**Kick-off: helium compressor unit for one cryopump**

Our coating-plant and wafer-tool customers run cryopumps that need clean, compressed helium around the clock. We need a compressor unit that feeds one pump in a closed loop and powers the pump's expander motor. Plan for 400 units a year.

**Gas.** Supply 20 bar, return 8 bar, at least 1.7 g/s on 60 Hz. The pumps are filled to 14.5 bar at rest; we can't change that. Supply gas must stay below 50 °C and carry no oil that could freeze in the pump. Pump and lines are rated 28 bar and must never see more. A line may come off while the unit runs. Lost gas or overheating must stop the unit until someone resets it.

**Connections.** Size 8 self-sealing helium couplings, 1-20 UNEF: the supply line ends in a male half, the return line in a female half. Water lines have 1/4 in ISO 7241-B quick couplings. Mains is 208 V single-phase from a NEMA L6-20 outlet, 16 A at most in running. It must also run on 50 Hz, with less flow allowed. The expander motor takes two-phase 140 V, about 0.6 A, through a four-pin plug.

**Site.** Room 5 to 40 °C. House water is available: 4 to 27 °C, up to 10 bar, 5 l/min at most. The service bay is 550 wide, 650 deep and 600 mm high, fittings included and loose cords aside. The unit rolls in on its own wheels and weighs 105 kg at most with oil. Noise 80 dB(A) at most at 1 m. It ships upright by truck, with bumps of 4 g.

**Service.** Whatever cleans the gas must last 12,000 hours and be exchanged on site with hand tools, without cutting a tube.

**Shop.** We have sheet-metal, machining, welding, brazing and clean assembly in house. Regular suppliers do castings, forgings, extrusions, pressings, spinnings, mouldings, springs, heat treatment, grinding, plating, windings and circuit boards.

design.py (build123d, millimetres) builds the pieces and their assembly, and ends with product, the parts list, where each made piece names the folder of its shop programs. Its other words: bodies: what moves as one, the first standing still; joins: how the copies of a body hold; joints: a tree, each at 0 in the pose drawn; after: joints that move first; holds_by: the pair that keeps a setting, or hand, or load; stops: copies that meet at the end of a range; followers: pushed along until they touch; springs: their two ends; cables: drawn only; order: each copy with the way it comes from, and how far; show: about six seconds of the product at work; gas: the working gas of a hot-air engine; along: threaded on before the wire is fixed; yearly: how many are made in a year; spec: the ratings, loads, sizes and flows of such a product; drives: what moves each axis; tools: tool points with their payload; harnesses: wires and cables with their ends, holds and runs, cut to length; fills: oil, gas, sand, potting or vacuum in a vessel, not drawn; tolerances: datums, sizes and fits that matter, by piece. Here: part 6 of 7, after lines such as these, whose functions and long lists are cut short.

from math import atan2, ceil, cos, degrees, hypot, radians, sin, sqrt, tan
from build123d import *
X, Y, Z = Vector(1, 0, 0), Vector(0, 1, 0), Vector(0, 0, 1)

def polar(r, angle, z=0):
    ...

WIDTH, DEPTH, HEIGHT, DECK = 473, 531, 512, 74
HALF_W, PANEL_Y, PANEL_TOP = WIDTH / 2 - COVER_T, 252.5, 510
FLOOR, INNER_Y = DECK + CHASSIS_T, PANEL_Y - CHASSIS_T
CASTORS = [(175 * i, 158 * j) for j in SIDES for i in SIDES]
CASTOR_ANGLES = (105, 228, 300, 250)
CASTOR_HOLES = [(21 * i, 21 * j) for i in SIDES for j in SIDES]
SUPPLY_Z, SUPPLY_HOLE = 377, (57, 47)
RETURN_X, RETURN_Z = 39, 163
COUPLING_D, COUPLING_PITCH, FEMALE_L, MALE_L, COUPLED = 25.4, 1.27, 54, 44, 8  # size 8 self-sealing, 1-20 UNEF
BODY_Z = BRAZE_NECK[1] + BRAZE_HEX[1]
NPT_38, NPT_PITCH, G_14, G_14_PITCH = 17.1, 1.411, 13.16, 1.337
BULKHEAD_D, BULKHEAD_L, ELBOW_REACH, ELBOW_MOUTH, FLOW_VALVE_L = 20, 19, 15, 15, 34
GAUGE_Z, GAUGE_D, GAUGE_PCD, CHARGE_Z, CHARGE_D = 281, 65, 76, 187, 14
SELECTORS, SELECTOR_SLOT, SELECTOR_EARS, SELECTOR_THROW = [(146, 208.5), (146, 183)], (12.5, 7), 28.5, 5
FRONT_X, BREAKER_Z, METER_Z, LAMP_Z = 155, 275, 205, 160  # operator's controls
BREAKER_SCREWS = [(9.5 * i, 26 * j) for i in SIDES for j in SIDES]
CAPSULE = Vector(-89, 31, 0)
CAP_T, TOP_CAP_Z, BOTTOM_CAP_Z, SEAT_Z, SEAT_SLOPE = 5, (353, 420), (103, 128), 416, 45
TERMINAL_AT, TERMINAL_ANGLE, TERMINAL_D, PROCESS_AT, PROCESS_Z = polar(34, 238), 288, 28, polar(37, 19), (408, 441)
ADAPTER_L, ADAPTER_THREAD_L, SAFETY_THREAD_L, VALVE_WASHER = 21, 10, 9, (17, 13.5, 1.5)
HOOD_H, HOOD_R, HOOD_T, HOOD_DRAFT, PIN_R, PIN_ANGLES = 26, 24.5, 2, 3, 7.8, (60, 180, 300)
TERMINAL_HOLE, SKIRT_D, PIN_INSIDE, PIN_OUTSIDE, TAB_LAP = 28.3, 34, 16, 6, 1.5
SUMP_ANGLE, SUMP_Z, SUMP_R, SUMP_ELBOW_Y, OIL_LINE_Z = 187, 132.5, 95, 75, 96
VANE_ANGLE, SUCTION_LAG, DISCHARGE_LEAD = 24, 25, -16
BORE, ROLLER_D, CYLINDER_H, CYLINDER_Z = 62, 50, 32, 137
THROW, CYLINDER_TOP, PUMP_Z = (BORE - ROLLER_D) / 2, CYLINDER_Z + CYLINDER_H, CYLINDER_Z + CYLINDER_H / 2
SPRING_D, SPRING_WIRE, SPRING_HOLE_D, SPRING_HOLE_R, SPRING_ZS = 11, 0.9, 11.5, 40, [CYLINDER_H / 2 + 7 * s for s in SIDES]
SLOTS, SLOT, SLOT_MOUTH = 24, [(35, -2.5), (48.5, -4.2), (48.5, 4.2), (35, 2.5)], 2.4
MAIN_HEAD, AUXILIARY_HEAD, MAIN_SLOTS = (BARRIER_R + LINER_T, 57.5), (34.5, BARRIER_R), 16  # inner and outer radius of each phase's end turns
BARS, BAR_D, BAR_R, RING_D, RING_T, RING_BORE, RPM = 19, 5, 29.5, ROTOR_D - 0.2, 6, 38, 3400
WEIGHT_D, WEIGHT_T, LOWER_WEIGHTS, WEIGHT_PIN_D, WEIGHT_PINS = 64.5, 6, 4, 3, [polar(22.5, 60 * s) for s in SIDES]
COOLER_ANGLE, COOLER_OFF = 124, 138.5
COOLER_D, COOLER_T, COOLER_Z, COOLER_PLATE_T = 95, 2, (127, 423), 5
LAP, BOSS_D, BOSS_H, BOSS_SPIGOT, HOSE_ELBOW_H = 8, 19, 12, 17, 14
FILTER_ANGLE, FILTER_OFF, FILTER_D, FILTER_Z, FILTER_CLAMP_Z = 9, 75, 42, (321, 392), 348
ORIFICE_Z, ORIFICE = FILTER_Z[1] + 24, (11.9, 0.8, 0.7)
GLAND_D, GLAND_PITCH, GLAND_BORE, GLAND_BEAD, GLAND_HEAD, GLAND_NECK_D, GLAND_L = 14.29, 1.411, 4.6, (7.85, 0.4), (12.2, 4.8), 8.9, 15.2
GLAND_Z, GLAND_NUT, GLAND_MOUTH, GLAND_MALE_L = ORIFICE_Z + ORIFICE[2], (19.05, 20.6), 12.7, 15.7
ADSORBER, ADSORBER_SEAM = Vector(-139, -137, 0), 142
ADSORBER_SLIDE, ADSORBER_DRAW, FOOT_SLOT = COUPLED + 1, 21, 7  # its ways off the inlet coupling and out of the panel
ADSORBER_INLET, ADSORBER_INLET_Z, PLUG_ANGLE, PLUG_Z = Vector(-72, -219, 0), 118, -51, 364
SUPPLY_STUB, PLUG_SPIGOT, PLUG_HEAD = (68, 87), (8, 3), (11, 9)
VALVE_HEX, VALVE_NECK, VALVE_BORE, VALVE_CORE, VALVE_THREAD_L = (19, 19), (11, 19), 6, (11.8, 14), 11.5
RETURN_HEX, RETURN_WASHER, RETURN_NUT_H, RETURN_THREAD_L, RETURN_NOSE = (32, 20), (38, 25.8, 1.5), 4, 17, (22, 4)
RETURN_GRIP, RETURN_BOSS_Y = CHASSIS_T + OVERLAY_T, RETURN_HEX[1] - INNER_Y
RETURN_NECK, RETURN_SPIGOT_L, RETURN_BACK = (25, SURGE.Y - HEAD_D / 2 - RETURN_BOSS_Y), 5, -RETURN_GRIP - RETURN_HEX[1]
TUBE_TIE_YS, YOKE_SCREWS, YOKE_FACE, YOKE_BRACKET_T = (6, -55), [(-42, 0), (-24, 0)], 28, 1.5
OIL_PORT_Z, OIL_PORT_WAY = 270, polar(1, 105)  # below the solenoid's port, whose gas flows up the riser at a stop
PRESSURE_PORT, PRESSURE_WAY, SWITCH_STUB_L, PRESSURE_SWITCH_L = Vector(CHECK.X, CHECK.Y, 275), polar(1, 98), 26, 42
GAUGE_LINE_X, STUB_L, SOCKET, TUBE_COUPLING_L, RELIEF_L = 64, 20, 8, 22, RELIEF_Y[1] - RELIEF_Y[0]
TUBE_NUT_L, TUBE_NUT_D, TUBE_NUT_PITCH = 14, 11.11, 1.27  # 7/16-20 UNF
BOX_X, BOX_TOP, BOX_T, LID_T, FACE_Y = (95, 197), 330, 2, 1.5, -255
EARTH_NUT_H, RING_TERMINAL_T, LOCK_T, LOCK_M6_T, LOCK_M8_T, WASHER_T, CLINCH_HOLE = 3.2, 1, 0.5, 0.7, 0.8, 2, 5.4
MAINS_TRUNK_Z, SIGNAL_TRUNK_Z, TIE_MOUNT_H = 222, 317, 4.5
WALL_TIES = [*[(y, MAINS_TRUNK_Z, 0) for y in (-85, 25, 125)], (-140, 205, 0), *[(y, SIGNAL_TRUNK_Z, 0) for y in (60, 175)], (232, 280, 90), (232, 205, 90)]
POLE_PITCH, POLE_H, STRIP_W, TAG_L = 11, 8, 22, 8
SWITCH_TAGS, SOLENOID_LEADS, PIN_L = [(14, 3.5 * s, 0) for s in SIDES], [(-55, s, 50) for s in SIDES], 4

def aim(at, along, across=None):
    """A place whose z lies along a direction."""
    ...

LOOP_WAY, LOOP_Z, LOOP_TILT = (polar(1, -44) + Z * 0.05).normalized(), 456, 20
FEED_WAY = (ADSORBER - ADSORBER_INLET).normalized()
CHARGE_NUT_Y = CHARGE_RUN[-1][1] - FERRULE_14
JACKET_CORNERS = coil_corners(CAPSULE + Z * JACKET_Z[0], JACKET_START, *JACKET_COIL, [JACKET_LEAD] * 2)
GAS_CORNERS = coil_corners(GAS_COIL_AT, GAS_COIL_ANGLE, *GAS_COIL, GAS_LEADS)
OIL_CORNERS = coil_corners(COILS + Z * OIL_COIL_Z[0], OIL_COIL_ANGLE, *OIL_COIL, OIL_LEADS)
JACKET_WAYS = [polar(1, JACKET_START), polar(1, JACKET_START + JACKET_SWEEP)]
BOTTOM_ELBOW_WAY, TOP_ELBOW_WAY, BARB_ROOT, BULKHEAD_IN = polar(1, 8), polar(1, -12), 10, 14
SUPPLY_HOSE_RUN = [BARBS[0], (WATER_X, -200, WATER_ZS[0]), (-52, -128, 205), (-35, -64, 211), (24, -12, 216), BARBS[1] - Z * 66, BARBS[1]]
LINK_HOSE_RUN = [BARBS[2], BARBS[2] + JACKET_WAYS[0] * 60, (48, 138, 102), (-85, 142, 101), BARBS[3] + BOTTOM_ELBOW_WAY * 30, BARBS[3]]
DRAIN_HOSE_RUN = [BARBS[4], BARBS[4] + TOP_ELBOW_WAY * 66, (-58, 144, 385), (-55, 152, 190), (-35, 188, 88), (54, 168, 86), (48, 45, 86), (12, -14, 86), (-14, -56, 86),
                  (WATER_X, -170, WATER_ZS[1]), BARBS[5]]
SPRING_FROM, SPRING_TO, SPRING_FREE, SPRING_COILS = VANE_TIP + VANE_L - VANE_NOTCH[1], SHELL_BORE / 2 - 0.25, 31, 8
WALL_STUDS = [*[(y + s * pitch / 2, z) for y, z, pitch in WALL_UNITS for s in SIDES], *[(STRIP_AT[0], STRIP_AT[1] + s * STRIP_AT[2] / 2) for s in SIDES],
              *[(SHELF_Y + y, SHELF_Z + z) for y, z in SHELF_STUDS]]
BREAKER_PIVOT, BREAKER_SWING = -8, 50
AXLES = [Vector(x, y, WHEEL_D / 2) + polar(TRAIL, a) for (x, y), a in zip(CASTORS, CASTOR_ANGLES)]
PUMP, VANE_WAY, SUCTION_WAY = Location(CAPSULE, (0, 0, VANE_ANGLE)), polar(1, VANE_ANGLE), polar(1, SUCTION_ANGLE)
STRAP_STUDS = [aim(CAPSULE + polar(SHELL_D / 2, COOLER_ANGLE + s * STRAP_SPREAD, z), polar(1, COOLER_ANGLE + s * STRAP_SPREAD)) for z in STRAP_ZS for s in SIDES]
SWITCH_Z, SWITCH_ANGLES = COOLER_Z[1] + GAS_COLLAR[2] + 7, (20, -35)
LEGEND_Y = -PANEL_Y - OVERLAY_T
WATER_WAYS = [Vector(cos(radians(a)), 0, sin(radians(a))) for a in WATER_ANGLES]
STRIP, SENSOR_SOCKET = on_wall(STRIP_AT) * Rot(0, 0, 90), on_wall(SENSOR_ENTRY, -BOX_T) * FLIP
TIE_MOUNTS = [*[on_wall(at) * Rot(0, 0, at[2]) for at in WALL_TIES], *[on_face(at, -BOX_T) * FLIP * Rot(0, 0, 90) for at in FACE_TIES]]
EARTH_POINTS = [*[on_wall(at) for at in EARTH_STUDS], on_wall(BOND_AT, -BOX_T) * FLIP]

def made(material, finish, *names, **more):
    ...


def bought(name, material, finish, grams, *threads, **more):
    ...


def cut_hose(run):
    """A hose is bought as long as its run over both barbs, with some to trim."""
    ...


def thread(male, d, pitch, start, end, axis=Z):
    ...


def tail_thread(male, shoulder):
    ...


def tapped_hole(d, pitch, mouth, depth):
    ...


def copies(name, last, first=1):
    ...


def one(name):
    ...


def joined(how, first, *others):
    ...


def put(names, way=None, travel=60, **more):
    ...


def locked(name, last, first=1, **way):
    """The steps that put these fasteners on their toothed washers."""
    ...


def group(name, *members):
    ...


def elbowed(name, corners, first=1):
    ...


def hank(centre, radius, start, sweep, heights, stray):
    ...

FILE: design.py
def wired(name, by, place, roots, out=Z):
    """A harness's end, whose pins count along these terminals of a unit."""
    reach = {"spade": TAG_L / 2, "solder": PIN_L}.get(by.split()[0], 0)
    pins = [(place * Pos(Vector(at) + out * reach)).position for at in roots]
    return {"on": one(name), "by": by, "at": sum(pins, Vector()) / len(pins), "out": (place * aim((0, 0, 0), out)).z_axis.direction,
            "pins": {str(k): pin for k, pin in enumerate(pins, 1)}}


def on_poles(poles, side):
    """The cables enter the terminal strip on side 1, and the box's wires on side -1."""
    return wired("Terminal strip", "ferrule", STRIP, [(x, side * STRIP_W / 2, POLE_H) for x in poles], Y * side)


def on_lugs(name, place, roots, out):
    return wired(name, "solder", place, [Vector(at) + out * (TAG_L - PIN_L) for at in roots], out)


def on_board(ref):
    return {"board": "Control board-1", "ref": ref}


def on_earth(k, out):
    axis = EARTH_POINTS[k - 1].z_axis
    return {"on": f"Earth nut-{k}", "by": "ring M4", "at": axis.position + axis.direction * EARTH_NUT_H, "out": out, "row": axis.direction}


def tied(k, bundle):
    place = TIE_MOUNTS[k - 1]
    return {"tie": f"Tie mount-{k}", "at": (place * Pos(0, 0, TIE_MOUNT_H + bundle / 2)).position, "along": place.x_axis.direction}


def links(size, amps, *rows):
    """Wires of one size, each as "net from to"."""
    return [[*row.split(), size, amps] for row in rows]


def on_pins(z, out):
    """Flag terminals on the three tabs of the capsule's sealed terminal."""
    pins = {str(k): HOOD_AT + polar(PIN_R, TERMINAL_ANGLE + a, z) for k, a in enumerate(PIN_ANGLES, 1)}
    return {"on": "Terminal pin-2", "by": "flag", "at": pins["2"], "out": out, "pins": pins}


CORD_WAY = [[106, -288, 299], [78, -306, 322], [48, -303, 378], [26, -293, 440], [14, -280, 497], [11, -255, 540], [11, -205, 558], [16, -150, 549], [25, -95, 528],
            *hank((-52, -45), 82, 0, 1200, (518, 556), -8), [-127, -8, 552], [-126, -46, 542], [-102, -67, 534]]
EXPANDER_WAY = [[116, -288, 319], [75, -322, 340], [47, -324, 382], [50, -305, 432], [74, -285, 478], [105, -257, 524], [140, -200, 554],
                *hank((133, -138), 56, -30, 1950, (554, 516), 5)]
HOOD_WAY, HOOD_AT, HOOD_PATH = polar(1, TERMINAL_ANGLE), CAPSULE + TERMINAL_AT + Z * SEAT_Z, [Z * (PIN_OUTSIDE + TAG_L + 0.5), polar(70, TERMINAL_ANGLE - 70), Z * 80]
MOTOR_CORES = [["MOTOR_R", "1", "1", "white", 11], ["MOTOR_C", "2", "2", "black", 13], ["MOTOR_S", "3", "3", "red", 5]]
EXPANDER_CORES = [["EXP_A", "1", "1", "black", 0.6], ["EXP_B", "2", "2", "red", 0.6], ["EXP_COM", "3", "3", "white", 0.9], ["PE", "4", "4", "green-yellow", 0]]
STATUS_NETS = ("RUN_COM", "RUN_NO", "RUN_NC", "AUX", "ALARM_COM", "ALARM_NO", "ALARM_NC", "GND")
INLINE_AT, INLINE_WAY = Vector(7, -32, 315), polar(1, 40)
SUPPLY_MOUTH, RETURN_MOUTH = ADSORBER + Vector(0, SOCKET - SUPPLY_STUB[1] - FEMALE_L, SUPPLY_Z), Vector(RETURN_X, LEGEND_Y - RETURN_THREAD_L - RETURN_NOSE[1], RETURN_Z)
SAFETY_BAR, WATER_BAR = 24, 10
SWITCH_NAMES = ("Thermal switch", "Cooled gas switch")
STAINLESS, GALVANISED, DC01 = "stainless steel 304", "galvanised steel DX51D", "steel DC01"
BLACK, PICKLED = "#1c1b1f paint", "stainless steel"
CASTOR = "twin-wheel swivel castor, top plate 58 x 58, wheels 54 x 21, 74 high, 70 kg"
SELECTOR = "panel slide switch DPDT 250 V 3 A, 5 mm travel"
BREAKER = "magnetic circuit breaker and main switch, 2 poles, 250 V 20 A"
SOLENOID = "solenoid valve 2/2, open at rest, 1/4 in tube, 30 bar, 24 V DC 8 W"
FEMALE_HALF = "self-sealing helium coupling size 8, female half, 7/8-20 adapter port"
DIAL_GAUGE = "panel pressure gauge 63, 0 to 28 bar, front flange, back entry for 3/16 in tube"
SEALED_TERMINAL = "glass-sealed hermetic terminal, 3 pins 3.2 with welded 6.3 x 0.8 tabs outside, 250 V 30 A"
EXPANDER_TRANSFORMER = "transformer EI 96, 208 V to 140 V, 150 VA, with thermal fuse"
CONTROL_TRANSFORMER = "transformer EI 60, 208 V to 18 V, 30 VA, with thermal fuse"
RESISTOR = "aluminium-housed resistor 75 ohm 100 W"
THERMOSTAT = "clip-on bimetal thermostat for 3/8 in tube, 250 V 10 A"
PLUG = "locking mains plug NEMA L6-20P, 250 V 20 A"
HOSE = "oil-resistant NBR water hose 15 x 8, braided, 17 bar"

product = {
    "name": "Water-cooled helium compressor unit for a cryopump",
    "yearly": 400,
    "pieces": {
        **made(DC01, BLACK, "Base pan", "Connection panel", "Front panel", "Fascia", "Terminal fence", "Accumulator cap"),
        **made("structural steel S355", BLACK, "Capsule top", "Capsule bottom", "Lifting stud"),
        **made("structural steel S355", "copper plated steel", "Process tube", "Suction liner"),
        **made(DC01, "#dcd8c8 paint", "Cover top", "Cover side"),
        **made("aluminium 5052-H32", "#26252a paint", "Legend plate"),
        **made("polyester film", "#26252a plastic", "Faceplate overlay"),
        **made("silicone", "light grey rubber", "Terminal gasket"),
        **made(GALVANISED, "zinc steel", "Partition", "Control chassis", "Control lid", "Capacitor shelf", "Solenoid bracket"),
        **made("mild steel S235", BLACK, "Capsule shell", "Suction collar", "Capsule foot", "Accumulator shell", "Accumulator stay"),
        **made("free-cutting steel 11SMnPb30", "zinc steel", "Mount sleeve"),
        **made("free-cutting steel 11SMnPb30", "steel", "Oil pickup"),
        **made("mild steel S235", "steel", "Pump carrier", "Slinger spacer"),
        **made("polyester film", "white plastic", "Slot liner", "Phase barrier"),
        **made(DC01, "steel", "Reed retainer", "Muffler", "Oil slinger", "Accumulator baffle"),
        **made("cast iron", "cast iron", "Cylinder", "Upper bearing", "Lower bearing"),
        **made("alloy steel 42CrMo4", "steel", "Crankshaft"),
        **made("bearing steel 100Cr6", "steel", "Roller"),
        **made("high-speed steel M2", "steel", "Vane"),
        **made("spring steel", "steel", "Vane spring"),
        **made("spring steel", "steel", "Discharge reed", flexible=True),
        **made("electrical steel M400-50A", "steel", "Stator core", "Rotor core"),
        **made("copper winding", "copper", "Stator winding", "Auxiliary winding"),
        **made("copper ETP", "copper", "Rotor bar", set=True), **made("copper ETP", "copper", "Rotor end ring"),
        **made("brass C260", "brass", "Counterweight"),
        **made("brass C360", "brass", "Suction tee"),
        **made("PBT-GF30 V0", "black plastic", "Terminal cover"),
        **made("copper", "copper", "Standpipe", "Accumulator neck", "Jacket coil", "Jacket inlet tube", "Jacket outlet tube", "Gas coil", "Gas stub", "Gas riser",
               "Oil coil", "Oil stub", "Oil riser", "Coil stay", "Sump stub", "Sump tube", "Cooled oil tube", "Discharge bend", "Discharge tube", "Cooled gas tube"),
        **made("stainless spring steel 301", PICKLED, "Terminal clip", "Oil paddle", flexible=True),
        **made(STAINLESS, PICKLED, "Jacket wrap", flexible=True),
        **made(STAINLESS, PICKLED, "Cooler shell", "Cooler top plate", "Cooler bottom plate", "Cooler core", "Cooler baffle", "Gas collar", "Cooler strap",
               "Strap stud", "Filter pad", "Vessel shell", "Adsorber top head", "Adsorber bottom head", "Adsorber foot", "Adsorber screen", "Bakeout plug", "Supply stub",
               "Separator inlet head", "Separator outlet head", "Separator baffle", "Separator core", "Separator cage", "Separator end disc", "Separator spout",
               "Inlet boss", "Drain boss", "Strainer bracket", "Separator hanger", "Separator pad", "Separator gusset", "Surge head", "Surge saddle", "Return manifold",
               "Adsorber rib", "Switch stub", "Outlet stub", "Branch stub", "Injection tube", "Adsorber feed tube", "Separator inlet tube", "Separator outlet tube", "Drain tube",
               "Oil return tube", "Gauge tube", "Return riser", "Return link", "Suction tube", "Charge tube", "Bypass drop tube",
               "Relief inlet tube", "Relief outlet tube", "Solenoid inlet tube", "Solenoid outlet tube"),
        **made(STAINLESS, PICKLED, "Water boss", threads=[thread(False, G_14, G_14_PITCH, BOSS_H, -COOLER_PLATE_T)]),
        **made(STAINLESS, PICKLED, "Valve boss", threads=[thread(False, G_14, G_14_PITCH, 0, VALVE_THREAD_L)]),
        **made(STAINLESS, PICKLED, "Return boss", threads=[tail_thread(True, 0)]),
        **made("FR4", "green plastic", "Control board"),
        **{name: {"bought": size} for size, names in {
            "ISO7045 M4x16": ("Bond screw",), "ISO7045 M4x8": ("Cover screw", "Box screw", "Brace screw", "Partition screw"),
            "ISO7045 M4x6": ("Lid screw", "Solenoid screw"),
            "ISO7045 M3x6": ("Gauge screw", "Breaker screw", "Board screw"),
            "ISO4762 M6x25": ("Pump screw",), "ISO4762 M6x30": ("Slinger screw",), "ISO4762 M5x40": ("Carrier screw",), "ISO4762 M4x8": ("Reed screw",),
            "ISO4017 M8x16": ("Mount bolt",), "ISO4017 M6x16": ("Vessel bolt",), "ISO4017 M4x10": ("Strainer screw",),
            "ISO4032 M3": ("Selector nut",), "ISO4032 M4": ("Earth nut", "Fascia nut", "Port nut", "Unit nut", "Strainer nut", "Grip nut"),
            "ISO4032 M6": ("Castor nut", "Strap nut", "Adsorber nut"), "ISO4032 M8": ("Capacitor nut",), "ISO7040 M6": ("Clip nut",), "CLINCH M4": ("Clinch nut",),
            "STUD M3x8": ("Selector stud",), "STUD M4x10": ("Unit stud", "Grip stud"), "STUD M4x12": ("Port stud",), "STUD M4x16": ("Earth stud",), "STUD M6x15": ("Clip stud",),
            "STUD M6x18": ("Adsorber stud",), "STANDOFF M3x10": ("Board standoff",), "STANDOFF M4x6": ("Brace standoff",),
            "ISO2338 4x16": ("Pump dowel",), "ISO2338 3x30": ("Lower weight pin",), "ISO2338 3x12": ("Upper weight pin",),
        }.items() for name in names},
        "Castor stud": {"bought": "STUD M6x12", "finish": BLACK},
        "Fascia stud": bought("weld stud M4 x 16, ISO 13918 PT, steel 4.8, copper plated", "mild steel S235", "copper plated steel", 1.35, thread(True, 4, 0.7, 2, 16)),
        "Weld nut": bought("hexagon weld nut M8, DIN 929", "mild steel S235", BLACK, 6, thread(False, 8, 1.25, 0, 6.5)),
        "Vessel nut": bought("hexagon weld nut M6, DIN 929", "mild steel S235", BLACK, 3, thread(False, 6, 1, 0, 5)),
        "Hanger nut": bought("hexagon weld nut M6, DIN 929, A2", STAINLESS, PICKLED, 3, thread(False, 6, 1, 0, 5)),
        "Mount washer": bought("large washer M8, ISO 7093", "zinc steel", "zinc steel", 6),
        "Rubber mount": bought("compressor mounting grommet 34 x 31, 45 Shore A", "rubber EPDM", "grey rubber", 24),
        "Castor plate": bought(CASTOR, "zinc steel", "zinc steel", 120),
        "Castor fork": bought(CASTOR, "zinc steel", "zinc steel", 150),
        "Castor wheels": bought(CASTOR, "rubber", "dark grey rubber", 120),
        "Sealed terminal": bought(SEALED_TERMINAL, "mild steel S235", "steel", 10),
        "Terminal glass": bought(SEALED_TERMINAL, "glass", "white", 9),
        "Terminal pin": bought(SEALED_TERMINAL, "steel", "nickel", 1.6),
        "Cluster plug": bought("cluster block connector for a hermetic terminal, 3 crimp receptacles for pins 3.2, 250 V 30 A", "PBT-GF30", "white plastic", 9),
        "Cable grip": bought("steel P-clip 10 mm, 9 wide, M4, silicone lined", "zinc steel", "zinc steel", 3.5),
        "Motor protector": bought("hermetic on-winding bimetal protector in a polyester sleeve, opens at 135 C or on a locked rotor, 250 V 50 A", "mild steel S235", "steel", 9),
        "Safety valve": bought("helium safety valve 24 bar, G 1/4", STAINLESS, PICKLED, 75, thread(True, G_14, G_14_PITCH, -SAFETY_THREAD_L, 1)),
        "Valve washer": bought("soft copper washer 13.5 x 17 x 1.5, DIN 7603 A", "copper", "copper", 1.1),
        "Valve adapter": bought("steel braze adapter 3/8 in to G 1/4 female, copper plated", "structural steel S355", "copper plated steel", 22,
                                thread(False, G_14, G_14_PITCH, ADAPTER_L - ADAPTER_THREAD_L, ADAPTER_L)),
        "Jacket clamp": bought("worm-drive hose clamp 141 to 165, band 12.7", STAINLESS, PICKLED, 45, flexible=True),
        "Filter clamp": bought("worm-drive hose clamp 32 to 50, band 8", STAINLESS, PICKLED, 12),
        "Hose clamp": bought("worm-drive hose clamp 10 to 16, band 8", STAINLESS, PICKLED, 7),
        "Hose elbow": bought("swivel hose elbow G 1/4 with O-ring, 8 mm barb", "brass", "brass", 35, thread(True, G_14, G_14_PITCH, -9, 0)),
        "Oil filter": bought("in-line oil filter 42 x 71, 25 um, inlet 1/4 in twin ferrule, outlet face seal 1/4 male", "mild steel S235", "zinc steel", 195,
                             thread(True, GLAND_D, GLAND_PITCH, *[ORIFICE_Z - FILTER_Z[0] - z for z in (GLAND_MALE_L, GLAND_HEAD[1])])),
        "Oil orifice": bought("orifice gasket for face seal 1/4, 11.9 x 0.7, hole 0.8", STAINLESS, PICKLED, 0.6),
        "Orifice gland": bought("face seal gland 1/4, butt weld end 6.35, 15.2 long", STAINLESS, PICKLED, 6),
        "Orifice nut": bought("face seal nut 1/4, female, 9/16-18", STAINLESS, PICKLED, 27, thread(False, GLAND_D, GLAND_PITCH, -GLAND_MOUTH, 0)),
        **dict.fromkeys(("Sump elbow", "Oil elbow"), bought("solder elbow 1/4 in", "copper", "copper", 3)),
        "Suction screen": bought("domed filter screen 69 x 14, stainless wire mesh 40 um on a support mesh, with a welding rim", STAINLESS, PICKLED, 8),
        "Neck coupling": bought("solder coupling 5/8 in", "copper", "copper", 13),
        "Tube coupling": bought("solder coupling 3/8 in", "copper", "copper", 7),
        "Coil elbow": bought("solder elbow 5/16 in", "copper", "copper", 5),
        "Oil coupling": bought("solder coupling 1/4 in", "copper", "copper", 4),
        "Bypass coupling": bought("braze sleeve 1/4 in, without stop", STAINLESS, PICKLED, 5),
        "Hose barb": bought("solder hose tail, 5/16 in socket to 8 mm barb", "brass", "brass", 8),
        "Thermal switch": bought(THERMOSTAT + ", opens at 110 C", "stainless spring steel 301", "zinc steel", 6),
        "Cooled gas switch": bought(THERMOSTAT + ", opens at 50 C", "stainless spring steel 301", "zinc steel", 6),
        "Felt pad": bought("needled glass fibre mat, disc 143 x 25, to 550 C", "glass fibre felt", "white", 60),
        "Charcoal bed": bought("activated charcoal filter bed, 4 x 8 mesh, 2.6 litres", "activated charcoal", "black", 1250),
        "Separator packing": bought("coalescing filter medium, wound glass fibre, 108 x 44 x 190 as packed", "glass fibre felt", "white", 290),
        "Female coupling": bought(FEMALE_HALF, "steel", "zinc steel", 100, thread(False, COUPLING_D, COUPLING_PITCH, FEMALE_L - COUPLED, FEMALE_L), tail_thread(False, BODY_Z)),
        "Coupling adapter": bought("braze adapter for a size 8 helium coupling, 1/2 in tube socket to 7/8-20", "brass", "brass", 52, tail_thread(True, BODY_Z)),
        "Coupling ring": {"bought": "ORING 17x1.8", "material": "rubber NBR"},
        "Coupling stem": bought(FEMALE_HALF, "brass", "brass", 12),
        "Coupling seal": bought("flat gasket for a size 8 helium coupling, 22.5 x 19.2 x 1.5, NBR", "rubber NBR", "black rubber", 0.2),
        "Male coupling": bought("self-sealing helium coupling size 8, male half, 7/8-20 adapter port", "steel", "zinc steel", 62,
                                thread(True, COUPLING_D, COUPLING_PITCH, 24, MALE_L), tail_thread(False, BODY_Z)),
        "Return coupling": bought("self-sealing helium coupling size 8, bulkhead male half 1-20, 7/8-20 adapter port", "steel", "zinc steel", 155,
                                  thread(True, COUPLING_D, COUPLING_PITCH, -RETURN_GRIP, RETURN_THREAD_L), tail_thread(False, RETURN_BACK)),
        "Return washer": bought("lock washer for a size 8 helium coupling, 38 x 25.8 x 1.5", "spring steel", "zinc steel", 7),
        "Return nut": bought("jam nut 1-20 UNEF for a size 8 helium coupling", "steel", "zinc steel", 12, thread(False, COUPLING_D, COUPLING_PITCH, 0, RETURN_NUT_H)),
        "Oil strainer": bought("tee filter 15 um with 0.2 mm orifice, braze sockets 1/4 and 1/8 in, with bracket", STAINLESS, PICKLED, 170),
        "Gauge union": bought("tube union, 1/4 in weld socket to 3/16 in twin ferrule", STAINLESS, PICKLED, 22),
        "Pressure gauge": bought(DIAL_GAUGE, STAINLESS, PICKLED, 185),
        "Gauge window": bought(DIAL_GAUGE, "PC", "clear", 5),
        "Check valve": bought("angle check valve 1/2 to 3/8 in tube, opens at 0.07 bar", "brass", "brass", 110),
        "Pressure switch": bought("low-pressure switch with welded diaphragm, opens below 1.5 bar, shuts at 3 bar, to 35 bar, 24 V DC 2 A, 1/4 in twin ferrule", STAINLESS, PICKLED, 45),
        "Bypass tee": bought("socket weld tee 1/4 in", STAINLESS, PICKLED, 16),
        "Relief valve": bought("in-line bypass relief valve, 13 bar difference, 1/4 in tube", "brass", "brass", 60,
                               *[thread(True, TUBE_NUT_D, TUBE_NUT_PITCH, *zs) for zs in ((SOCKET, TUBE_NUT_L + 3), (RELIEF_L - TUBE_NUT_L - 3, RELIEF_L - SOCKET))]),
        **dict.fromkeys(("Relief nut", "Charge tube nut"),
                        bought("tube nut 1/4 in with twin ferrules, 7/16-20", STAINLESS, PICKLED, 11, thread(False, TUBE_NUT_D, TUBE_NUT_PITCH, SOCKET, TUBE_NUT_L))),
        "Solenoid valve": bought(SOLENOID, "brass", "brass", 210),
        "Solenoid coil": bought(SOLENOID, "steel", "#d2b284 paint", 190, *[tapped_hole(4, 0.7, Vector(x, y, YOKE_FACE), Z * 6) for x, y in YOKE_SCREWS]),
        "Charge valve": bought("bulkhead charge valve, 1/4 in tube to capped 1/4 in male flare", "brass", "brass", 70, thread(True, CHARGE_D, 1, -20, 0),
                               thread(True, TUBE_NUT_D, TUBE_NUT_PITCH, CHARGE_NUT_Y - PANEL_Y + SOCKET, CHARGE_NUT_Y - PANEL_Y + TUBE_NUT_L + 3)),
        "Charge valve nut": bought("panel nut M14 x 1", "brass", "nickel", 7, thread(False, CHARGE_D, 1, 0, 5)),
        "Water bulkhead": bought("bulkhead fitting M20 x 1.5, 3/8 NPT female to 8 mm barb", "brass", "brass", 90, thread(True, BULKHEAD_D, 1.5, -BULKHEAD_IN, 0), thread(False, NPT_38, NPT_PITCH, BULKHEAD_L - 12, BULKHEAD_L)),
        "Bulkhead nut": bought("panel nut M20 x 1.5", "brass", "brass", 14, thread(False, BULKHEAD_D, 1.5, 0, 6)),
        "Water elbow": bought("street elbow 3/8 NPT", "brass", "brass", 80, thread(True, NPT_38, NPT_PITCH, -ELBOW_REACH - 9, 3 - ELBOW_REACH), thread(False, NPT_38, NPT_PITCH, ELBOW_MOUTH - 9, ELBOW_MOUTH, X)),
        "Flow valve": bought("constant-flow valve 4.5 l/min within 10%, 1.5 to 10 bar difference, 3/8 NPT male to female", "brass", "brass", 90,
                             thread(True, NPT_38, NPT_PITCH, -9, 3), thread(False, NPT_38, NPT_PITCH, FLOW_VALVE_L - 12, FLOW_VALVE_L)),
        "Water socket": bought("quick coupling socket 1/4 in, ISO 7241-B, 3/8 NPT", "brass", "brass", 140, thread(True, NPT_38, NPT_PITCH, -9, 3)),
        "Water nipple": bought("quick coupling plug 1/4 in, ISO 7241-B, 3/8 NPT", "brass", "brass", 55, thread(True, NPT_38, NPT_PITCH, -9, 3)),
        "Supply hose": cut_hose(SUPPLY_HOSE_RUN), "Link hose": cut_hose(LINK_HOSE_RUN), "Drain hose": cut_hose(DRAIN_HOSE_RUN),
        "Remote socket": bought("snap-in panel socket, 3 contacts at 6.35, 250 V", "PA6", "black plastic", 6),
        "Status socket": bought("snap-in panel socket, 8 contacts at 6.35, 250 V", "PA6", "black plastic", 13),
        "Fuse holder": bought("panel fuse holder with slow fuse 250 V 1 A", "bakelite", "dark grey plastic", 14, thread(True, 12, 1, -12, 0)),
        "Fuse holder nut": bought("panel nut M12 x 1", "brass", "nickel", 3, thread(False, 12, 1, 0, 3)),
        "Fuse block": bought("covered fuse block, 4 poles, 250 V, tags, with slow ceramic fuses 5 x 20: two of 0.25 A, two of 1.25 A", "PA6", "black plastic", 45),
        "Selector body": bought(SELECTOR, "zinc steel", "blackened steel", 6),
        "Selector slider": bought(SELECTOR, "PA6", "black plastic", 1),
        "Cord bushing": bought("strain relief bushing, hole 19, round cord 11", "PA6", "black plastic", 4),
        "Expander bushing": bought("strain relief bushing, hole 11, round cord 6.5", "PA6", "black plastic", 1.5),
        "Motor bushing": bought("strain relief bushing, hole 16, round cord 10", "PA6", "black plastic", 3),
        "Sensor socket": bought("snap-in panel socket Mini-Fit 2 x 2", "PA6", "white plastic", 3),
        "Cable clip": bought("nylon P-clip 10 mm, 12 wide, M6, black", "PA6", "black plastic", 1),
        "Tie mount": bought("self-adhesive cable tie mount 19 x 19", "PA6", "white plastic", 1),
        "Tube tie": bought("cable tie 3.6 x 140, nylon, 180 N", "PA6", "white plastic", 0.3, flexible=True),
        **dict.fromkeys(("Earth washer", "Lock washer"), bought("toothed lock washer M4, DIN 6798", "spring steel", "zinc steel", 0.15)),
        **dict.fromkeys(("Bond washer", "Vessel lock washer", "Castor washer", "Strap washer", "Slinger washer"), bought("toothed lock washer M6, DIN 6798", "spring steel", "zinc steel", 0.3)),
        "Capacitor washer": bought("toothed lock washer M8, DIN 6798", "spring steel", "zinc steel", 0.7),
        "Mount lock washer": bought("spring lock washer M8, DIN 127 B, 8.1 x 14.8 x 2", "spring steel", "zinc steel", 1.6),
        "Breaker case": bought(BREAKER, "bakelite", "black plastic", 130, *[tapped_hole(3, 0.5, Vector(x, y), Z * -6) for x, y in BREAKER_SCREWS]),
        "Breaker handle": bought(BREAKER, "PA6", "white plastic", 6),
        "Hour meter": bought("snap-in hour meter 37 x 24, 24 V DC 1 W", "PC", "black plastic", 40),
        "Lamp": bought("snap-in LED indicator 8 mm, 24 V 20 mA", "PC", "red plastic", 3),
        "Terminal strip": bought("panel terminal block on a mounting foot, 6 poles at 11, 4 mm2, 450 V 32 A", "PA6", "white plastic", 70),
        "Start relay": bought("potential start relay 250 V 35 A", "bakelite", "black plastic", 120),
        "Contactor": bought("compressor contactor, 2 poles, 30 A, coil 24 V DC 6 W", "bakelite", "dark grey plastic", 270),
        "Expander transformer": bought(EXPANDER_TRANSFORMER, "steel", "dark grey paint", 2250),
        "Expander coil": bought(EXPANDER_TRANSFORMER, "PA6", "#d9b545 plastic", 650),
        "Control transformer": bought(CONTROL_TRANSFORMER, "steel", "dark grey paint", 610),
        "Control coil": bought(CONTROL_TRANSFORMER, "PA6", "#d9b545 plastic", 140),
        "Phase resistor": bought(RESISTOR, "aluminium", "brass", 19),
        "Resistor element": bought(RESISTOR, "ceramic", "white", 16),
        "Run capacitor": bought("motor run capacitor 40 uF 450 V, 45 x 94, tags, M8 stud", "PP", "white plastic", 175, thread(True, 8, 1.25, -10, 0)),
        "Start capacitor": bought("motor start capacitor 125 uF 330 V with bleed resistor, 45 x 94, tags, M8 stud", "PP", "black plastic", 170, thread(True, 8, 1.25, -10, 0)),
        "Phase capacitor": bought("dual motor run capacitor 8 + 2 uF 450 V, 50 x 36 x 25, tags", "PP", "black plastic", 60),
        "Mains plug": bought(PLUG, "PA6", "black plastic", 75),
        "Plug clamp": bought(PLUG, "PA6", "white plastic", 10),
        "Plug face": bought(PLUG, "PA6", "white plastic", 15),
        "Plug blade": bought(PLUG, "brass", "brass", 1.7),
        "Expander plug": bought("round bayonet cable plug, 4 contacts, 250 V 5 A", "aluminium", "nickel", 35),
    },
    "bodies": {
        "frame": ["Base pan-1"],
        "rotor": ["Crankshaft-1", "Oil pickup-1", "Oil paddle-1", "Rotor core-1", *copies("Rotor bar", BARS), *copies("Rotor end ring", 2), *copies("Counterweight", LOWER_WEIGHTS + 1),
                  *copies("Lower weight pin", 2), *copies("Upper weight pin", 2), "Slinger spacer-1", "Oil slinger-1", "Slinger washer-1", "Slinger screw-1"],
        "roller": ["Roller-1"],
        "vane": ["Vane-1"],
        "breaker handle": ["Breaker handle-1"],
        **{f"slider {k}": [f"Selector slider-{k}"] for k in (1, 2)},
        **{f"fork {k}": [f"Castor fork-{k}"] for k in range(1, 5)},
        **{f"wheels {k}": [f"Castor wheels-{k}"] for k in range(1, 5)},
    },
    "joins": [
        *joined("weld", "Base pan", "Connection panel", "Front panel", *copies("Weld nut", 4), "Vessel nut"),
        *joined("press", "Base pan", *copies("Castor stud", 16), *copies("Adsorber stud", 2)), *joined("press", "Connection panel", *copies("Port stud", 2)),
        *joined("press", "Partition", "Clip stud", *copies("Brace standoff", 2)),
        *joined("glue", "Connection panel", "Legend plate"), *joined("weld", "Fascia", *copies("Fascia stud", 3)),
        *joined("weld", "Capsule shell", "Capsule top", "Capsule bottom", "Pump carrier", "Suction collar", "Accumulator stay", *copies("Strap stud", 4)),
        *joined("weld", "Capsule bottom", "Capsule foot"), *joined("weld", "Capsule top", "Sealed terminal", "Terminal fence", "Lifting stud"),
        *joined("solder", "Capsule top", "Process tube", "Discharge bend"), *joined("solder", "Discharge bend", "Discharge tube"),
        *joined("solder", "Capsule shell", "Sump stub"), *joined("solder", "Suction liner", "Suction collar", "Standpipe"),
        *joined("press", "Cylinder", "Suction liner", *copies("Pump dowel", 4)),
        *joined("snap", "Terminal clip", "Terminal cover", "Terminal fence"), *joined("press", "Terminal fence", "Grip stud"),
        *joined("press", "Cluster plug", *copies("Terminal pin", 3)),
        # Stator and rotor are shrunk in place, and the paddle is sprung in
        *joined("press", "Capsule shell", "Stator core"), *joined("press", "Crankshaft", "Rotor core", "Oil pickup", "Oil paddle"),
        # The protector is laced to the end turns, and the glue is the winding's varnish
        *joined("glue", "Stator core", *copies("Slot liner", SLOTS)), *joined("glue", "Stator winding", "Motor protector"),
        *[join for name in copies("Phase barrier", 2) for join in joined("glue", name, "Stator winding", "Auxiliary winding")],
        *[["Stator winding-1" if k % (SLOTS // 2) < MAIN_SLOTS // 2 else "Auxiliary winding-1", liner, "glue"] for k, liner in enumerate(copies("Slot liner", SLOTS))],
        # The bars are upset in the welded core, and the brazed cage shrinks tight round it. All is metal, and bears the 300 C at which it goes on the shaft.
        *joined("solder", "Rotor end ring-1", "Counterweight-1", *copies("Lower weight pin", 2), *copies("Rotor bar", BARS)),
        *[[f"Counterweight-{k}", f"Counterweight-{k + 1}", "solder"] for k in range(1, LOWER_WEIGHTS)],
        *joined("solder", "Rotor end ring-2", "Counterweight-5", *copies("Upper weight pin", 2), *copies("Rotor bar", BARS)), *joined("stake", "Rotor core", *copies("Rotor bar", BARS)),
        *joined("weld", "Accumulator shell", "Accumulator baffle", "Accumulator stay", *copies("Strap stud", 6, 5), *copies("Accumulator cap", 2)),
        *joined("weld", "Accumulator baffle", "Suction screen"),
        *joined("solder", "Accumulator cap-1", "Standpipe"), *joined("solder", "Accumulator neck", "Accumulator cap-2", "Neck coupling"),
        *joined("solder", "Suction tee", "Neck coupling", "Injection tube", "Suction tube"),
        # The coil is bedded in heat transfer cement, and the clamps hold it
        *joined("glue", "Capsule shell", "Jacket coil"), *joined("clamp", "Jacket wrap", "Jacket coil", *copies("Jacket clamp", 3)),
        *joined("solder", "Coil elbow-1", "Jacket coil", "Jacket outlet tube"), *joined("solder", "Coil elbow-2", "Jacket coil", "Jacket inlet tube"),
        *joined("solder", "Hose barb-1", "Jacket inlet tube"), *joined("solder", "Hose barb-2", "Jacket outlet tube"),
        *joined("weld", "Cooler shell", "Cooler top plate", "Cooler bottom plate", "Filter pad", *copies("Cooler strap", 2)),
        *joined("weld", "Cooler bottom plate", "Water boss-1"), *joined("weld", "Cooler top plate", "Water boss-2"),
        *joined("solder", "Cooler top plate", *copies("Gas collar", 2)), *joined("solder", "Cooler bottom plate", *copies("Oil coupling", 2)),
        *joined("weld", "Cooler core", "Cooler baffle", "Cooler bottom plate"),
        *joined("solder", "Gas collar-1", "Discharge tube"), *joined("solder", "Gas collar-2", "Cooled gas tube"),
        *joined("solder", "Gas coil", "Coil elbow-3", "Coil elbow-4", *copies("Coil stay", 3)), *joined("solder", "Oil coil", "Cooler core", *copies("Oil elbow", 2), *copies("Coil stay", 3)),
        *joined("solder", "Gas stub", "Coil elbow-4", "Cooler top plate", "Discharge tube"), *joined("solder", "Gas riser", "Coil elbow-3", "Cooler top plate", "Cooled gas tube"),
        *joined("solder", "Oil stub", "Oil elbow-1", "Oil coupling-1"), *joined("solder", "Oil riser", "Oil elbow-2", "Oil coupling-2"),
        *joined("solder", "Oil coupling-1", "Sump tube"), *joined("solder", "Oil coupling-2", "Cooled oil tube"),
        *joined("solder", "Sump elbow", "Sump stub", "Sump tube"),
        *joined("weld", "Filter pad", "Filter clamp"), *joined("clamp", "Filter clamp", "Oil filter"),
        *joined("crimp", "Oil filter", "Cooled oil tube"), *joined("weld", "Orifice gland", "Injection tube"),
        *joined("solder", "Tube coupling", "Cooled gas tube", "Separator inlet tube"),
        *joined("snap", "Thermal switch-1", "Discharge tube"), *joined("snap", "Cooled gas switch", "Cooled gas tube"),
        *joined("solder", "Valve adapter", "Process tube"),
        *joined("weld", "Vessel shell-1", "Adsorber top head", "Adsorber bottom head", *copies("Adsorber screen", 2)),
        *joined("weld", "Adsorber top head", "Bakeout plug", "Supply stub"), *joined("weld", "Adsorber bottom head", "Adsorber foot", "Adsorber feed tube"),
        *[join for name in copies("Adsorber rib", 2) for join in joined("weld", name, "Adsorber bottom head", "Adsorber foot")],
        *joined("solder", "Supply stub", "Coupling adapter-1"), *joined("solder", "Adsorber feed tube", "Coupling adapter-3"),
        *joined("weld", "Vessel shell-2", "Separator inlet head", "Separator outlet head", "Strainer bracket", *copies("Separator pad", 2)),
        *joined("weld", "Separator hanger", *copies("Hanger nut", 2), *copies("Separator pad", 2), *copies("Separator gusset", 2)),
        *[[f"Separator pad-{k}", f"Separator gusset-{k}", "weld"] for k in (1, 2)],
        *joined("weld", "Separator baffle", "Separator inlet head", "Separator spout", "Separator core", "Separator cage"), *joined("weld", "Separator cage", "Separator end disc"),
        *joined("weld", "Separator inlet head", "Inlet boss", "Valve boss"), *joined("weld", "Inlet boss", "Separator inlet tube", "Separator spout"),
        *joined("weld", "Separator outlet head", "Drain boss", "Outlet stub"), *joined("solder", "Drain boss", "Drain tube"),
        *joined("solder", "Separator outlet tube", "Coupling adapter-2"), *joined("weld", "Separator outlet tube", "Outlet stub", *copies("Branch stub", 2)),
        *joined("solder", "Oil strainer", "Drain tube", "Oil return tube"), *joined("weld", "Gauge union", "Branch stub-1"), *joined("crimp", "Gauge union", "Gauge tube"),
        # Each stem comes in its coupling, and the window in its gauge's bezel
        *[[f"Female coupling-{k}", f"Coupling stem-{k}", "press"] for k in (1, 2)],
        *joined("crimp", "Pressure gauge", "Gauge tube", "Gauge window"), *joined("crimp", "Charge tube nut", "Charge tube"),
        *[join for name in copies("Tube tie", 2) for join in joined("tie", name, "Drain tube", "Gauge tube")],
        *joined("weld", "Surge head-1", "Surge head-2", "Surge saddle", "Return boss"), *joined("weld", "Surge head-2", "Surge saddle", "Return riser"),
        *joined("weld", "Return link", "Switch stub"), *joined("crimp", "Pressure switch", "Switch stub"),
        *joined("solder", "Return manifold", "Return riser", "Return link", "Relief outlet tube", "Solenoid outlet tube", "Charge tube", "Oil return tube"),
        *joined("crimp", "Check valve", "Return link", "Suction tube"),
        *joined("crimp", "Relief nut-1", "Relief inlet tube"), *joined("crimp", "Relief nut-2", "Relief outlet tube"),
        *joined("crimp", "Solenoid valve", "Solenoid inlet tube", "Solenoid outlet tube"),
        *joined("weld", "Bypass tee", "Bypass drop tube", "Relief inlet tube", "Solenoid inlet tube"), *joined("solder", "Bypass coupling", "Bypass drop tube", "Branch stub-2"),
        # Hoses are pushed over their barbs by hand, and held by their clamps
        *joined("press", "Supply hose", "Water bulkhead-1", "Hose barb-1"), *joined("clamp", "Supply hose", *copies("Hose clamp", 2)),

        *joined("press", "Link hose", "Hose barb-2", "Hose elbow-1"), *joined("clamp", "Link hose", *copies("Hose clamp", 4, 3)),
        *joined("press", "Drain hose", "Hose elbow-2", "Water bulkhead-2"), *joined("clamp", "Drain hose", *copies("Hose clamp", 6, 5)),
        *joined("press", "Control chassis", *copies("Earth stud", 2), *copies("Selector stud", 4), *copies("Board standoff", 4),
                *copies("Unit stud", len(WALL_STUDS)), *copies("Clinch nut", 5)),
        *joined("glue", "Control chassis", "Faceplate overlay", *copies("Tie mount", len(TIE_MOUNTS))),
        *[[one(name), "Control chassis-1", "snap"] for name in ("Remote socket", "Status socket", "Cord bushing", "Expander bushing", "Motor bushing", "Sensor socket", "Hour meter", *copies("Lamp", 3))],
        *joined("weld", "Cover top", *copies("Cover side", 2)), *joined("rests", "Mains plug", "Cover top"), *joined("rests", "Expander plug", "Cover top"),
    ],
    "joints": [
        {"name": "crank", "type": "hinge", "on": "frame", "moves": "rotor", "at": CAPSULE + Z * CYLINDER_TOP, "axis": Z},
        {"name": "roller", "type": "hinge", "on": "rotor", "moves": "roller", "at": CAPSULE - VANE_WAY * THROW + Z * PUMP_Z, "axis": Z},
        {"name": "vane", "type": "slide", "on": "frame", "moves": "vane", "at": CAPSULE + VANE_WAY * (BORE / 2 + 5) + Z * PUMP_Z, "axis": VANE_WAY, "range": [0, 2 * THROW]},
        {"name": "breaker", "type": "hinge", "on": "frame", "moves": "breaker handle", "at": [FRONT_X, INNER_Y - BOX_T + BREAKER_PIVOT, BREAKER_Z], "axis": X,
         "range": [0, BREAKER_SWING], "holds_by": ["Breaker handle-1", "Breaker case-1"]},
        *[{"name": name, "type": "slide", "on": "frame", "moves": f"slider {k}", "at": [x, FACE_Y + BOX_T + 4, z], "axis": -X, "range": [0, SELECTOR_THROW],
           "holds_by": [f"Selector slider-{k}", f"Selector body-{k}"]} for k, name, (x, z) in zip((1, 2), ("frequency selector", "remote selector"), SELECTORS)],
        *[{"name": f"swivel {k}", "type": "hinge", "on": "frame", "moves": f"fork {k}", "at": [x, y, DECK - 12], "axis": Z} for k, (x, y) in enumerate(CASTORS, 1)],
        *[{"name": f"wheel {k}", "type": "hinge", "on": f"fork {k}", "moves": f"wheels {k}", "at": at, "axis": polar(1, a + 90)} for k, (at, a) in enumerate(zip(AXLES, CASTOR_ANGLES), 1)],
    ],
    "stops": [
        *[{"joint": "breaker", "at": at, "between": ["Breaker handle-1", "Breaker case-1"]} for at in (0, BREAKER_SWING)],
        *[{"joint": name, "at": at, "between": [f"Selector slider-{k}", f"Selector body-{k}"]} for k, name in ((1, "frequency selector"), (2, "remote selector")) for at in (0, SELECTOR_THROW)],
    ],
    "followers": [{"joint": "vane", "between": ["Vane-1", "Roller-1"], "toward": -1}],
    "springs": [{"copy": f"Vane spring-{k}", "from": ["vane", CAPSULE + polar(SPRING_FROM, VANE_ANGLE, CYLINDER_Z + z)],
                 "to": ["frame", CAPSULE + polar(SPRING_TO, VANE_ANGLE, CYLINDER_Z + z)]} for k, z in enumerate(SPRING_ZS, 1)],
    # 2.1 kW at the shaft; 34 cm3 a turn from 8 to 20 bar take 5.7 N m.
    "drives": [{"joint": "crank", "by": ["Stator winding-1", "Rotor core-1"], "rated": 6, "peak": 14, "speed": RPM * 6, "brake": False}],
    # The gas load lies on the roller; nothing is carried.
    "tools": [{"on": "Roller-1", "at": CAPSULE - VANE_WAY * (BORE / 2 - 1) + Z * PUMP_Z, "payload_kg": 0}],
    # 1.15 l of oil, as it lies in running. The sump stands 19 above the cylinder and 11 below the rotor's weights, and still below them when the
    # accumulator has drained into it. The separator's share is poured in there, and wets its packing.
    "fills": [*[{"in": one(name), "of": "mineral oil", "litres": litres}
                for name, litres in (("Capsule bottom", 0.5), ("Oil coil", 0.08), ("Oil filter", 0.07), ("Accumulator cap", 0.06), ("Vessel shell-2", 0.44))],
              {"in": "Cooler shell-1", "of": "water", "litres": 1.45}],
    "order": [
        put("Base pan"), put(copies("Weld nut", 4), Z), put("Vessel nut", -Z), put(copies("Castor stud", 16), Z), put(copies("Adsorber stud", 2), -Z),
        group("port panel", put("Connection panel"), put(copies("Port stud", 2), -Y)), put("@port panel", -Y), put("Front panel", Y),
        *[put([f"Castor {part}-{k}" for part in ("plate", "fork", "wheels")], -Z) for k in range(1, 5)],
        *[put(copies(name, 16)[k::4], path=[Z * -drop, [x, y, 0], Z * -50]) for name, drop in (("Castor washer", 7), ("Castor nut", 6.5)) for k, (x, y) in enumerate(CASTOR_HOLES)],
        put("Legend plate", -Y), group("fascia", put("Fascia"), put(copies("Fascia stud", 3), -Y)), put("@fascia", Y), *locked("Fascia nut", 3, way=-Y),
        group("control box",
              put("Control chassis"), put([*copies("Earth stud", 2), *copies("Unit stud", len(WALL_STUDS)), *copies("Board standoff", 4)], -X),
              put(copies("Clinch nut", 2), Z), put(copies("Clinch nut", 5, 3), -X), put(copies("Selector stud", 4), -Y), put("Faceplate overlay", -Y),
              *[put([f"Selector body-{k}", f"Selector slider-{k}"], Y) for k in (1, 2)], put(copies("Selector nut", 4), Y),
              put(["Remote socket", "Status socket", "Fuse holder", "Cord bushing", "Expander bushing"], -Y), put("Fuse holder nut", Y),
              put("Control board", X, 120), put(copies("Board screw", 4), X, 20),
              group("capacitors", put("Capacitor shelf"), put(["Run capacitor", "Start capacitor"], Z), put(copies("Capacitor washer", 2), -Z), put(copies("Capacitor nut", 2), -Z)),
              put("@capacitors", path=[X * 9, Z * 25, X * 120]),
              *[put(names, X, 120) for names in (["Terminal strip", "Start relay", "Contactor", "Fuse block"], ["Control transformer", "Control coil"])],
              put(["Phase resistor", "Resistor element"], path=[X * 12, Y * 12, X * 120]),
              *[put(names, path=[X * 9, Z * lift, X * 120]) for names, lift in ((["Expander transformer", "Expander coil"], 16), ("Phase capacitor", 20))],
              *locked("Unit nut", len(WALL_STUDS) - 2, way=X, travel=120),
              *locked("Unit nut", len(WALL_STUDS), len(WALL_STUDS) - 1, path=[X * 88, Y * -170, Z * 260]),
              put(["Breaker case", "Breaker handle"], -Y), put(copies("Breaker screw", 4), Y), put(["Hour meter", *copies("Lamp", 3)], Y),
              put(copies("Tie mount", len(WALL_TIES)), X, 20), put(copies("Tie mount", len(TIE_MOUNTS), len(WALL_TIES) + 1), Y, 20),
              put(copies("Earth nut", 2), X), put(copies("Earth washer", 2), X), put(copies("Earth nut", 5, 4), X)),
        put("@control box", -Y, 520), put(copies("Earth washer", 5, 4), -Z, 20), put(copies("Box screw", 2), -Z, 20), put("Motor bushing", Z),
        group("partition", put("Partition"), put(copies("Brace standoff", 2), -X), put("Clip stud", -Y)),
        put("@partition", path=[Y * 13, Z * 450]), *locked("Partition screw", 3, way=Z), *locked("Port nut", 2, way=Y), *locked("Brace screw", 2, way=X, travel=120),
        put("Sensor socket", -X),
        put("Bond screw", X, 120), *[put(name, -X, 20) for name in ("Earth nut-3", "Earth washer-3", "Earth nut-6")],
        group("return line",
              put("Surge head-1"), put("Surge head-2", -X), put("Surge saddle", -Z), put("Return boss", -Y), put("Return riser", Y),
              put("Return manifold", -Z), put("Oil return tube", OIL_PORT_WAY), put("Return link", -Z), put(["Relief outlet tube", "Solenoid outlet tube"], -Y), put("Charge tube", Y),
              put("Switch stub", PRESSURE_WAY), put("Pressure switch", PRESSURE_WAY), put("Charge tube nut", Y),
              put("Check valve", Z), put("Suction tube", -X), *[put(name, -Y) for name in ("Relief nut-2", "Relief valve", "Relief nut-1")], put(["Solenoid valve", "Solenoid coil"], -Y),
              put("Solenoid bracket", -Y), *locked("Solenoid screw", 2, way=-Y),
              group("bypass feed", put("Bypass tee"), put("Bypass drop tube", Z), put("Relief inlet tube", Y), put("Solenoid inlet tube", -Z)),
              put("@bypass feed", -Y), put("Coupling ring-4", -Y), put("Return coupling", -Y)),
        put("@return line", path=[Y * 28, X * -25, Y * 9.5, Z * 450]), put("Vessel lock washer-3", Z), put("Vessel bolt-3", Z), *locked("Solenoid screw", 4, 3, way=-X),
        put("Return washer", -Y), put("Return nut", -Y),
        group("compressor",
              put("Capsule shell"), put("Suction collar", SUCTION_WAY),
              group("jacket", put("Jacket coil"), *elbowed("Coil elbow", JACKET_CORNERS), put("Jacket outlet tube", JACKET_WAYS[0]), put("Jacket inlet tube", JACKET_WAYS[1]),
                    put("Hose barb-1", -Z), put("Hose barb-2", JACKET_WAYS[0])),
              put("@jacket", Z, 200), put("Accumulator stay", SUCTION_WAY),
              *[put(f"Strap stud-{k}", place.z_axis.direction) for k, place in enumerate(STRAP_STUDS, 1)],
              # With these welds made, the seats of pump and stator are ground in line, and the jacket is bedded.
              group("stator", put("Stator core"), put(copies("Slot liner", SLOTS), Z, 135), put("Stator winding", in_place="wound"),
                    put("Phase barrier-1", -Z), put("Phase barrier-2", Z), put("Auxiliary winding", in_place="wound"), put("Motor protector", Z)),
              put("@stator", Z, 170),
              group("pump",
                    put("Cylinder"), put(copies("Pump dowel", 2), -Z), put(copies("Pump dowel", 4, 3), Z), put("Pump carrier", -Z), put(copies("Carrier screw", 3), Z),
                    put("Lower bearing", -Z), put(copies("Pump screw", 5), -Z), put("Roller", Z),
                    group("shaft", put("Crankshaft"), put("Oil paddle", -Z), put("Oil pickup", -Z)),
                    put("@shaft", Z, 80), put("Vane", Z), put("Upper bearing", Z, 180), put("Discharge reed", Z), put("Reed retainer", Z), *locked("Reed screw", 1, way=Z),
                    put("Muffler", Z, 180), put(copies("Pump screw", 10, 6), Z),
                    group("rotor", put("Rotor core"), put(copies("Rotor bar", BARS), Z, 140), put("Rotor end ring-1", -Z), put("Rotor end ring-2", Z),
                          put(copies("Lower weight pin", 2), -Z), put(copies("Upper weight pin", 2), Z),
                          *[put(plate, -Z) for plate in copies("Counterweight", LOWER_WEIGHTS)], put("Counterweight-5", Z)),
                    put("@rotor", Z, 150), put("Slinger spacer", Z), put("Oil slinger", Z), put("Slinger washer", Z), put("Slinger screw", Z), put(copies("Vane spring", 2), VANE_WAY)),
              # The pump is clamped against its shoulder, and the liner turns it to the collar, before the plug welds are made.
              put("@pump", -Z, 270), put("Suction liner", SUCTION_WAY),
              group("sump", put("Capsule bottom"), put("Capsule foot", -Z)), put("@sump", -Z),
              group("capsule lid", put("Capsule top"), put(["Sealed terminal", "Terminal glass", *copies("Terminal pin", 3)], -Z, 90), put(["Process tube", "Lifting stud"], Z),
                    group("fence", put("Terminal fence"), put("Grip stud", -Z)), put("@fence", Z), put("Valve adapter", Z), put("Cluster plug", -Z)),
              put("@capsule lid", Z),
              group("accumulator",
                    put("Accumulator shell"), group("screened baffle", put("Accumulator baffle"), put("Suction screen", Z)), put("@screened baffle", Z),
                    put("Accumulator cap-1", -Z), put("Accumulator cap-2", Z),
                    put("Standpipe", -Z, 130), put("Accumulator neck", Z), put("Neck coupling", Z), put("Suction tee", Z), put(copies("Strap stud", 6, 5), X)),
              put("@accumulator", SUCTION_WAY),
              put("Jacket wrap", in_place="opened"), put(copies("Jacket clamp", 3), in_place="opened"),
              put(copies("Rubber mount", 4), -Z), put(copies("Mount sleeve", 4), -Z), *[put(copies(name, 4), Z, 20) for name in ("Mount washer", "Mount lock washer", "Mount bolt")],
              # The coils are brazed and leak-tested as a bundle. Floor and can are welded apart from it, and its ends are brazed only after the closing weld.
              group("cooler",
                    put("Gas coil"), *elbowed("Coil elbow", GAS_CORNERS, 3), put(["Gas stub", "Gas riser"], Z),
                    put("Oil coil", Z, 280), put(copies("Coil stay", 3), -Z, 280), *elbowed("Oil elbow", OIL_CORNERS), put(["Oil stub", "Oil riser"], -Z, 300),
                    group("cooler floor", put("Cooler core"), put("Cooler baffle", -Z), put("Cooler bottom plate", -Z), put("Water boss-1", -Z)),
                    put("@cooler floor", -Z, 300),
                    group("cooler can", put("Cooler shell"), put("Cooler top plate", Z), put("Water boss-2", Z),
                          put(copies("Cooler strap", 2), polar(-1, COOLER_ANGLE)), put("Filter pad", polar(1, FILTER_ANGLE))),
                    put("@cooler can", Z, 320), put(copies("Gas collar", 2), Z), put(copies("Oil coupling", 2), -Z), put("Filter clamp", polar(1, FILTER_ANGLE))),
              put("@cooler", polar(1, COOLER_ANGLE)),
              *[put(f"{name}-{k}", place.z_axis.direction, 15) for k, place in enumerate(STRAP_STUDS, 1) for name in ("Strap washer", "Strap nut")],
              put("Sump stub", polar(1, SUMP_ANGLE)), put("Sump elbow", Y, 12), put("Sump tube", -Z),
              group("injection line", put("Orifice gland"), put("Orifice nut", Z), put("Injection tube", Z)), put("@injection line", Z),
              # The orifice goes in when that line is brazed and blown through.
              put("Oil orifice", -Z), put("Oil filter", -Z, 330), put("Cooled oil tube", -Z),
              put("Cooled gas tube", Z), put("Tube coupling", X),
              group("discharge line", put("Discharge bend"), put("Discharge tube", LOOP_WAY)), put("@discharge line", Z),
              put("Hose elbow-1", -Z), put("Hose elbow-2", Z), put("Valve washer-1", Z), put("Safety valve-1", Z)),
        put("@compressor", path=[Y * 9, Z * 14, X * -330]),
        put(copies("Mount lock washer", 8, 5), -Z, 30), put(copies("Mount bolt", 8, 5), -Z, 30),
        group("separator",
              put("Separator inlet head"), put(["Inlet boss", "Valve boss"], -X), put("Separator spout", path=[X * 10, Y * -70]),
              put("Separator baffle", -Y), put("Separator core", -Y), put("Separator packing", -Y, 200), put("Separator cage", -Y, 200), put("Separator end disc", -Y),
              put("Vessel shell-2", -Y, 230), put("Separator outlet head", -Y), put("Strainer bracket", -X), put(copies("Separator pad", 2), -Z),
              group("hanger", put("Separator hanger"), put([*copies("Hanger nut", 2), *copies("Separator gusset", 2)], X)), put("@hanger", -Z),
              put("Separator inlet tube", -X), put("Drain boss", -Z),
              put("Outlet stub", -Y), put("Separator outlet tube", -Y), put("Branch stub-1", Y), put("Branch stub-2", -Z), put("Coupling adapter-2", -X),
              put("Gauge union", Y), put("Gauge tube", path=[Y * 14, X * -100]), put("Drain tube", -X, 120), put("Oil strainer", Y), *locked("Strainer screw", 2, way=-X),
              put(copies("Strainer nut", 2), path=[X * 5.8, Z * 80]), put("Valve washer-2", -X), put("Safety valve-2", -X),
              put(copies("Tube tie", 2), in_place="tied")),
        put("@separator", path=[X * 11, Z * 260]),
        # The sleeve waits on the drop tube, and is pushed up over the joint once the separator stands.
        put("Bypass coupling", along="Bypass drop tube-1"),
        put("Coupling ring-2", -X), put(["Female coupling-2", "Coupling stem-2"], -X),
        *[put(f"{name}-{k}", path=[X * -out, Z * 200]) for k, out in ((1, 62), (2, 52)) for name in ("Vessel lock washer", "Vessel bolt")],
        put(["Pressure gauge", "Gauge window"], Y), put(copies("Gauge screw", 3), Y), put("Charge valve nut", path=[X * -70, Y * -14, Z * 350]), put("Charge valve", Y),
        put(copies("Water bulkhead", 2), -Y), put(copies("Bulkhead nut", 2), Y, 32), put(copies("Water elbow", 2), -Y),
        put("Flow valve", WATER_WAYS[0]), put("Water socket", WATER_WAYS[0]), put("Water nipple", WATER_WAYS[1]),
        # The hoses are led between the vessels by hand, with their clamps already on them
        *[step for k, name in enumerate(("Supply hose-1", "Link hose-1", "Drain hose-1"), 1)
          for step in (put(name, in_place="threaded"), put(copies("Hose clamp", 2 * k, 2 * k - 1), along=name))],
        # These clips, like the bushings, are closed round their cable as it is laid
        *[put(name, path=[X * 12, Y * -20, Z * 260]) for name in ("Bond washer", "Strap nut-5", "Cable clip-1", "Clip nut-1")],
        *[put(name, path=[Y * 26, X * -22, Z * 260]) for name in ("Cable clip-2", "Clip nut-2")],
        put("Terminal gasket", path=HOOD_PATH), put("Cable grip", path=HOOD_PATH), *locked("Grip nut", 1, path=HOOD_PATH),
        *[put(name, path=[polar(9, a), polar(8, a - 90), Z * 100]) for name, a in zip(SWITCH_NAMES, SWITCH_ANGLES)],
        # The clip is held open while its hooks pass the fence
        group("hood", put("Terminal cover"), put("Terminal clip", Z, 30)), put("@hood", path=HOOD_PATH),
        group("adsorber",  # its charcoal is poured in as grains
              put("Vessel shell-1"), put("Adsorber screen-1", -Z), put("Adsorber bottom head", -Z), put("Adsorber foot", -Z), put("Adsorber rib-1", -Y), put("Adsorber rib-2", Y),
              put("Adsorber feed tube", -FEED_WAY), put("Coupling adapter-3", X), put("Felt pad-1", Z, 230), put("Charcoal bed", Z, 230), put("Felt pad-2", Z), put("Adsorber screen-2", Z),
              put("Adsorber top head", Z), put("Supply stub", -Y), put("Coupling adapter-1", -Y), put("Bakeout plug", polar(1, PLUG_ANGLE), 8),
              # It is baked with its adapters capped, and gets its valve bodies cold, in a stream of helium.
              put("Coupling ring-1", -Y), put(["Female coupling-1", "Coupling stem-1"], -Y), put("Coupling ring-3", X), put("Male coupling", X), put("Coupling seal", X)),
        put("@adsorber", path=[X * -ADSORBER_SLIDE, Z * 2, Y * ADSORBER_DRAW, Z * 43, Vector(-35, 14, 0), X * -260]),
        *[put(names, path=[Z * 13, X * -110]) for names in (copies("Vessel lock washer", 5, 4), copies("Adsorber nut", 2))],
        put("Control lid", -Y, 520), *locked("Lid screw", 3, way=X),
        group("cover", put("Cover top"), put("Cover side-1", -X - Z), put("Cover side-2", X - Z)),
        put("@cover", Z, 450), *locked("Cover screw", 3, way=-X), *locked("Cover screw", 6, 4, way=X),
        put(["Mains plug", "Plug clamp", "Plug face", *copies("Plug blade", 3)], Z), put("Expander plug", Z),
    ],
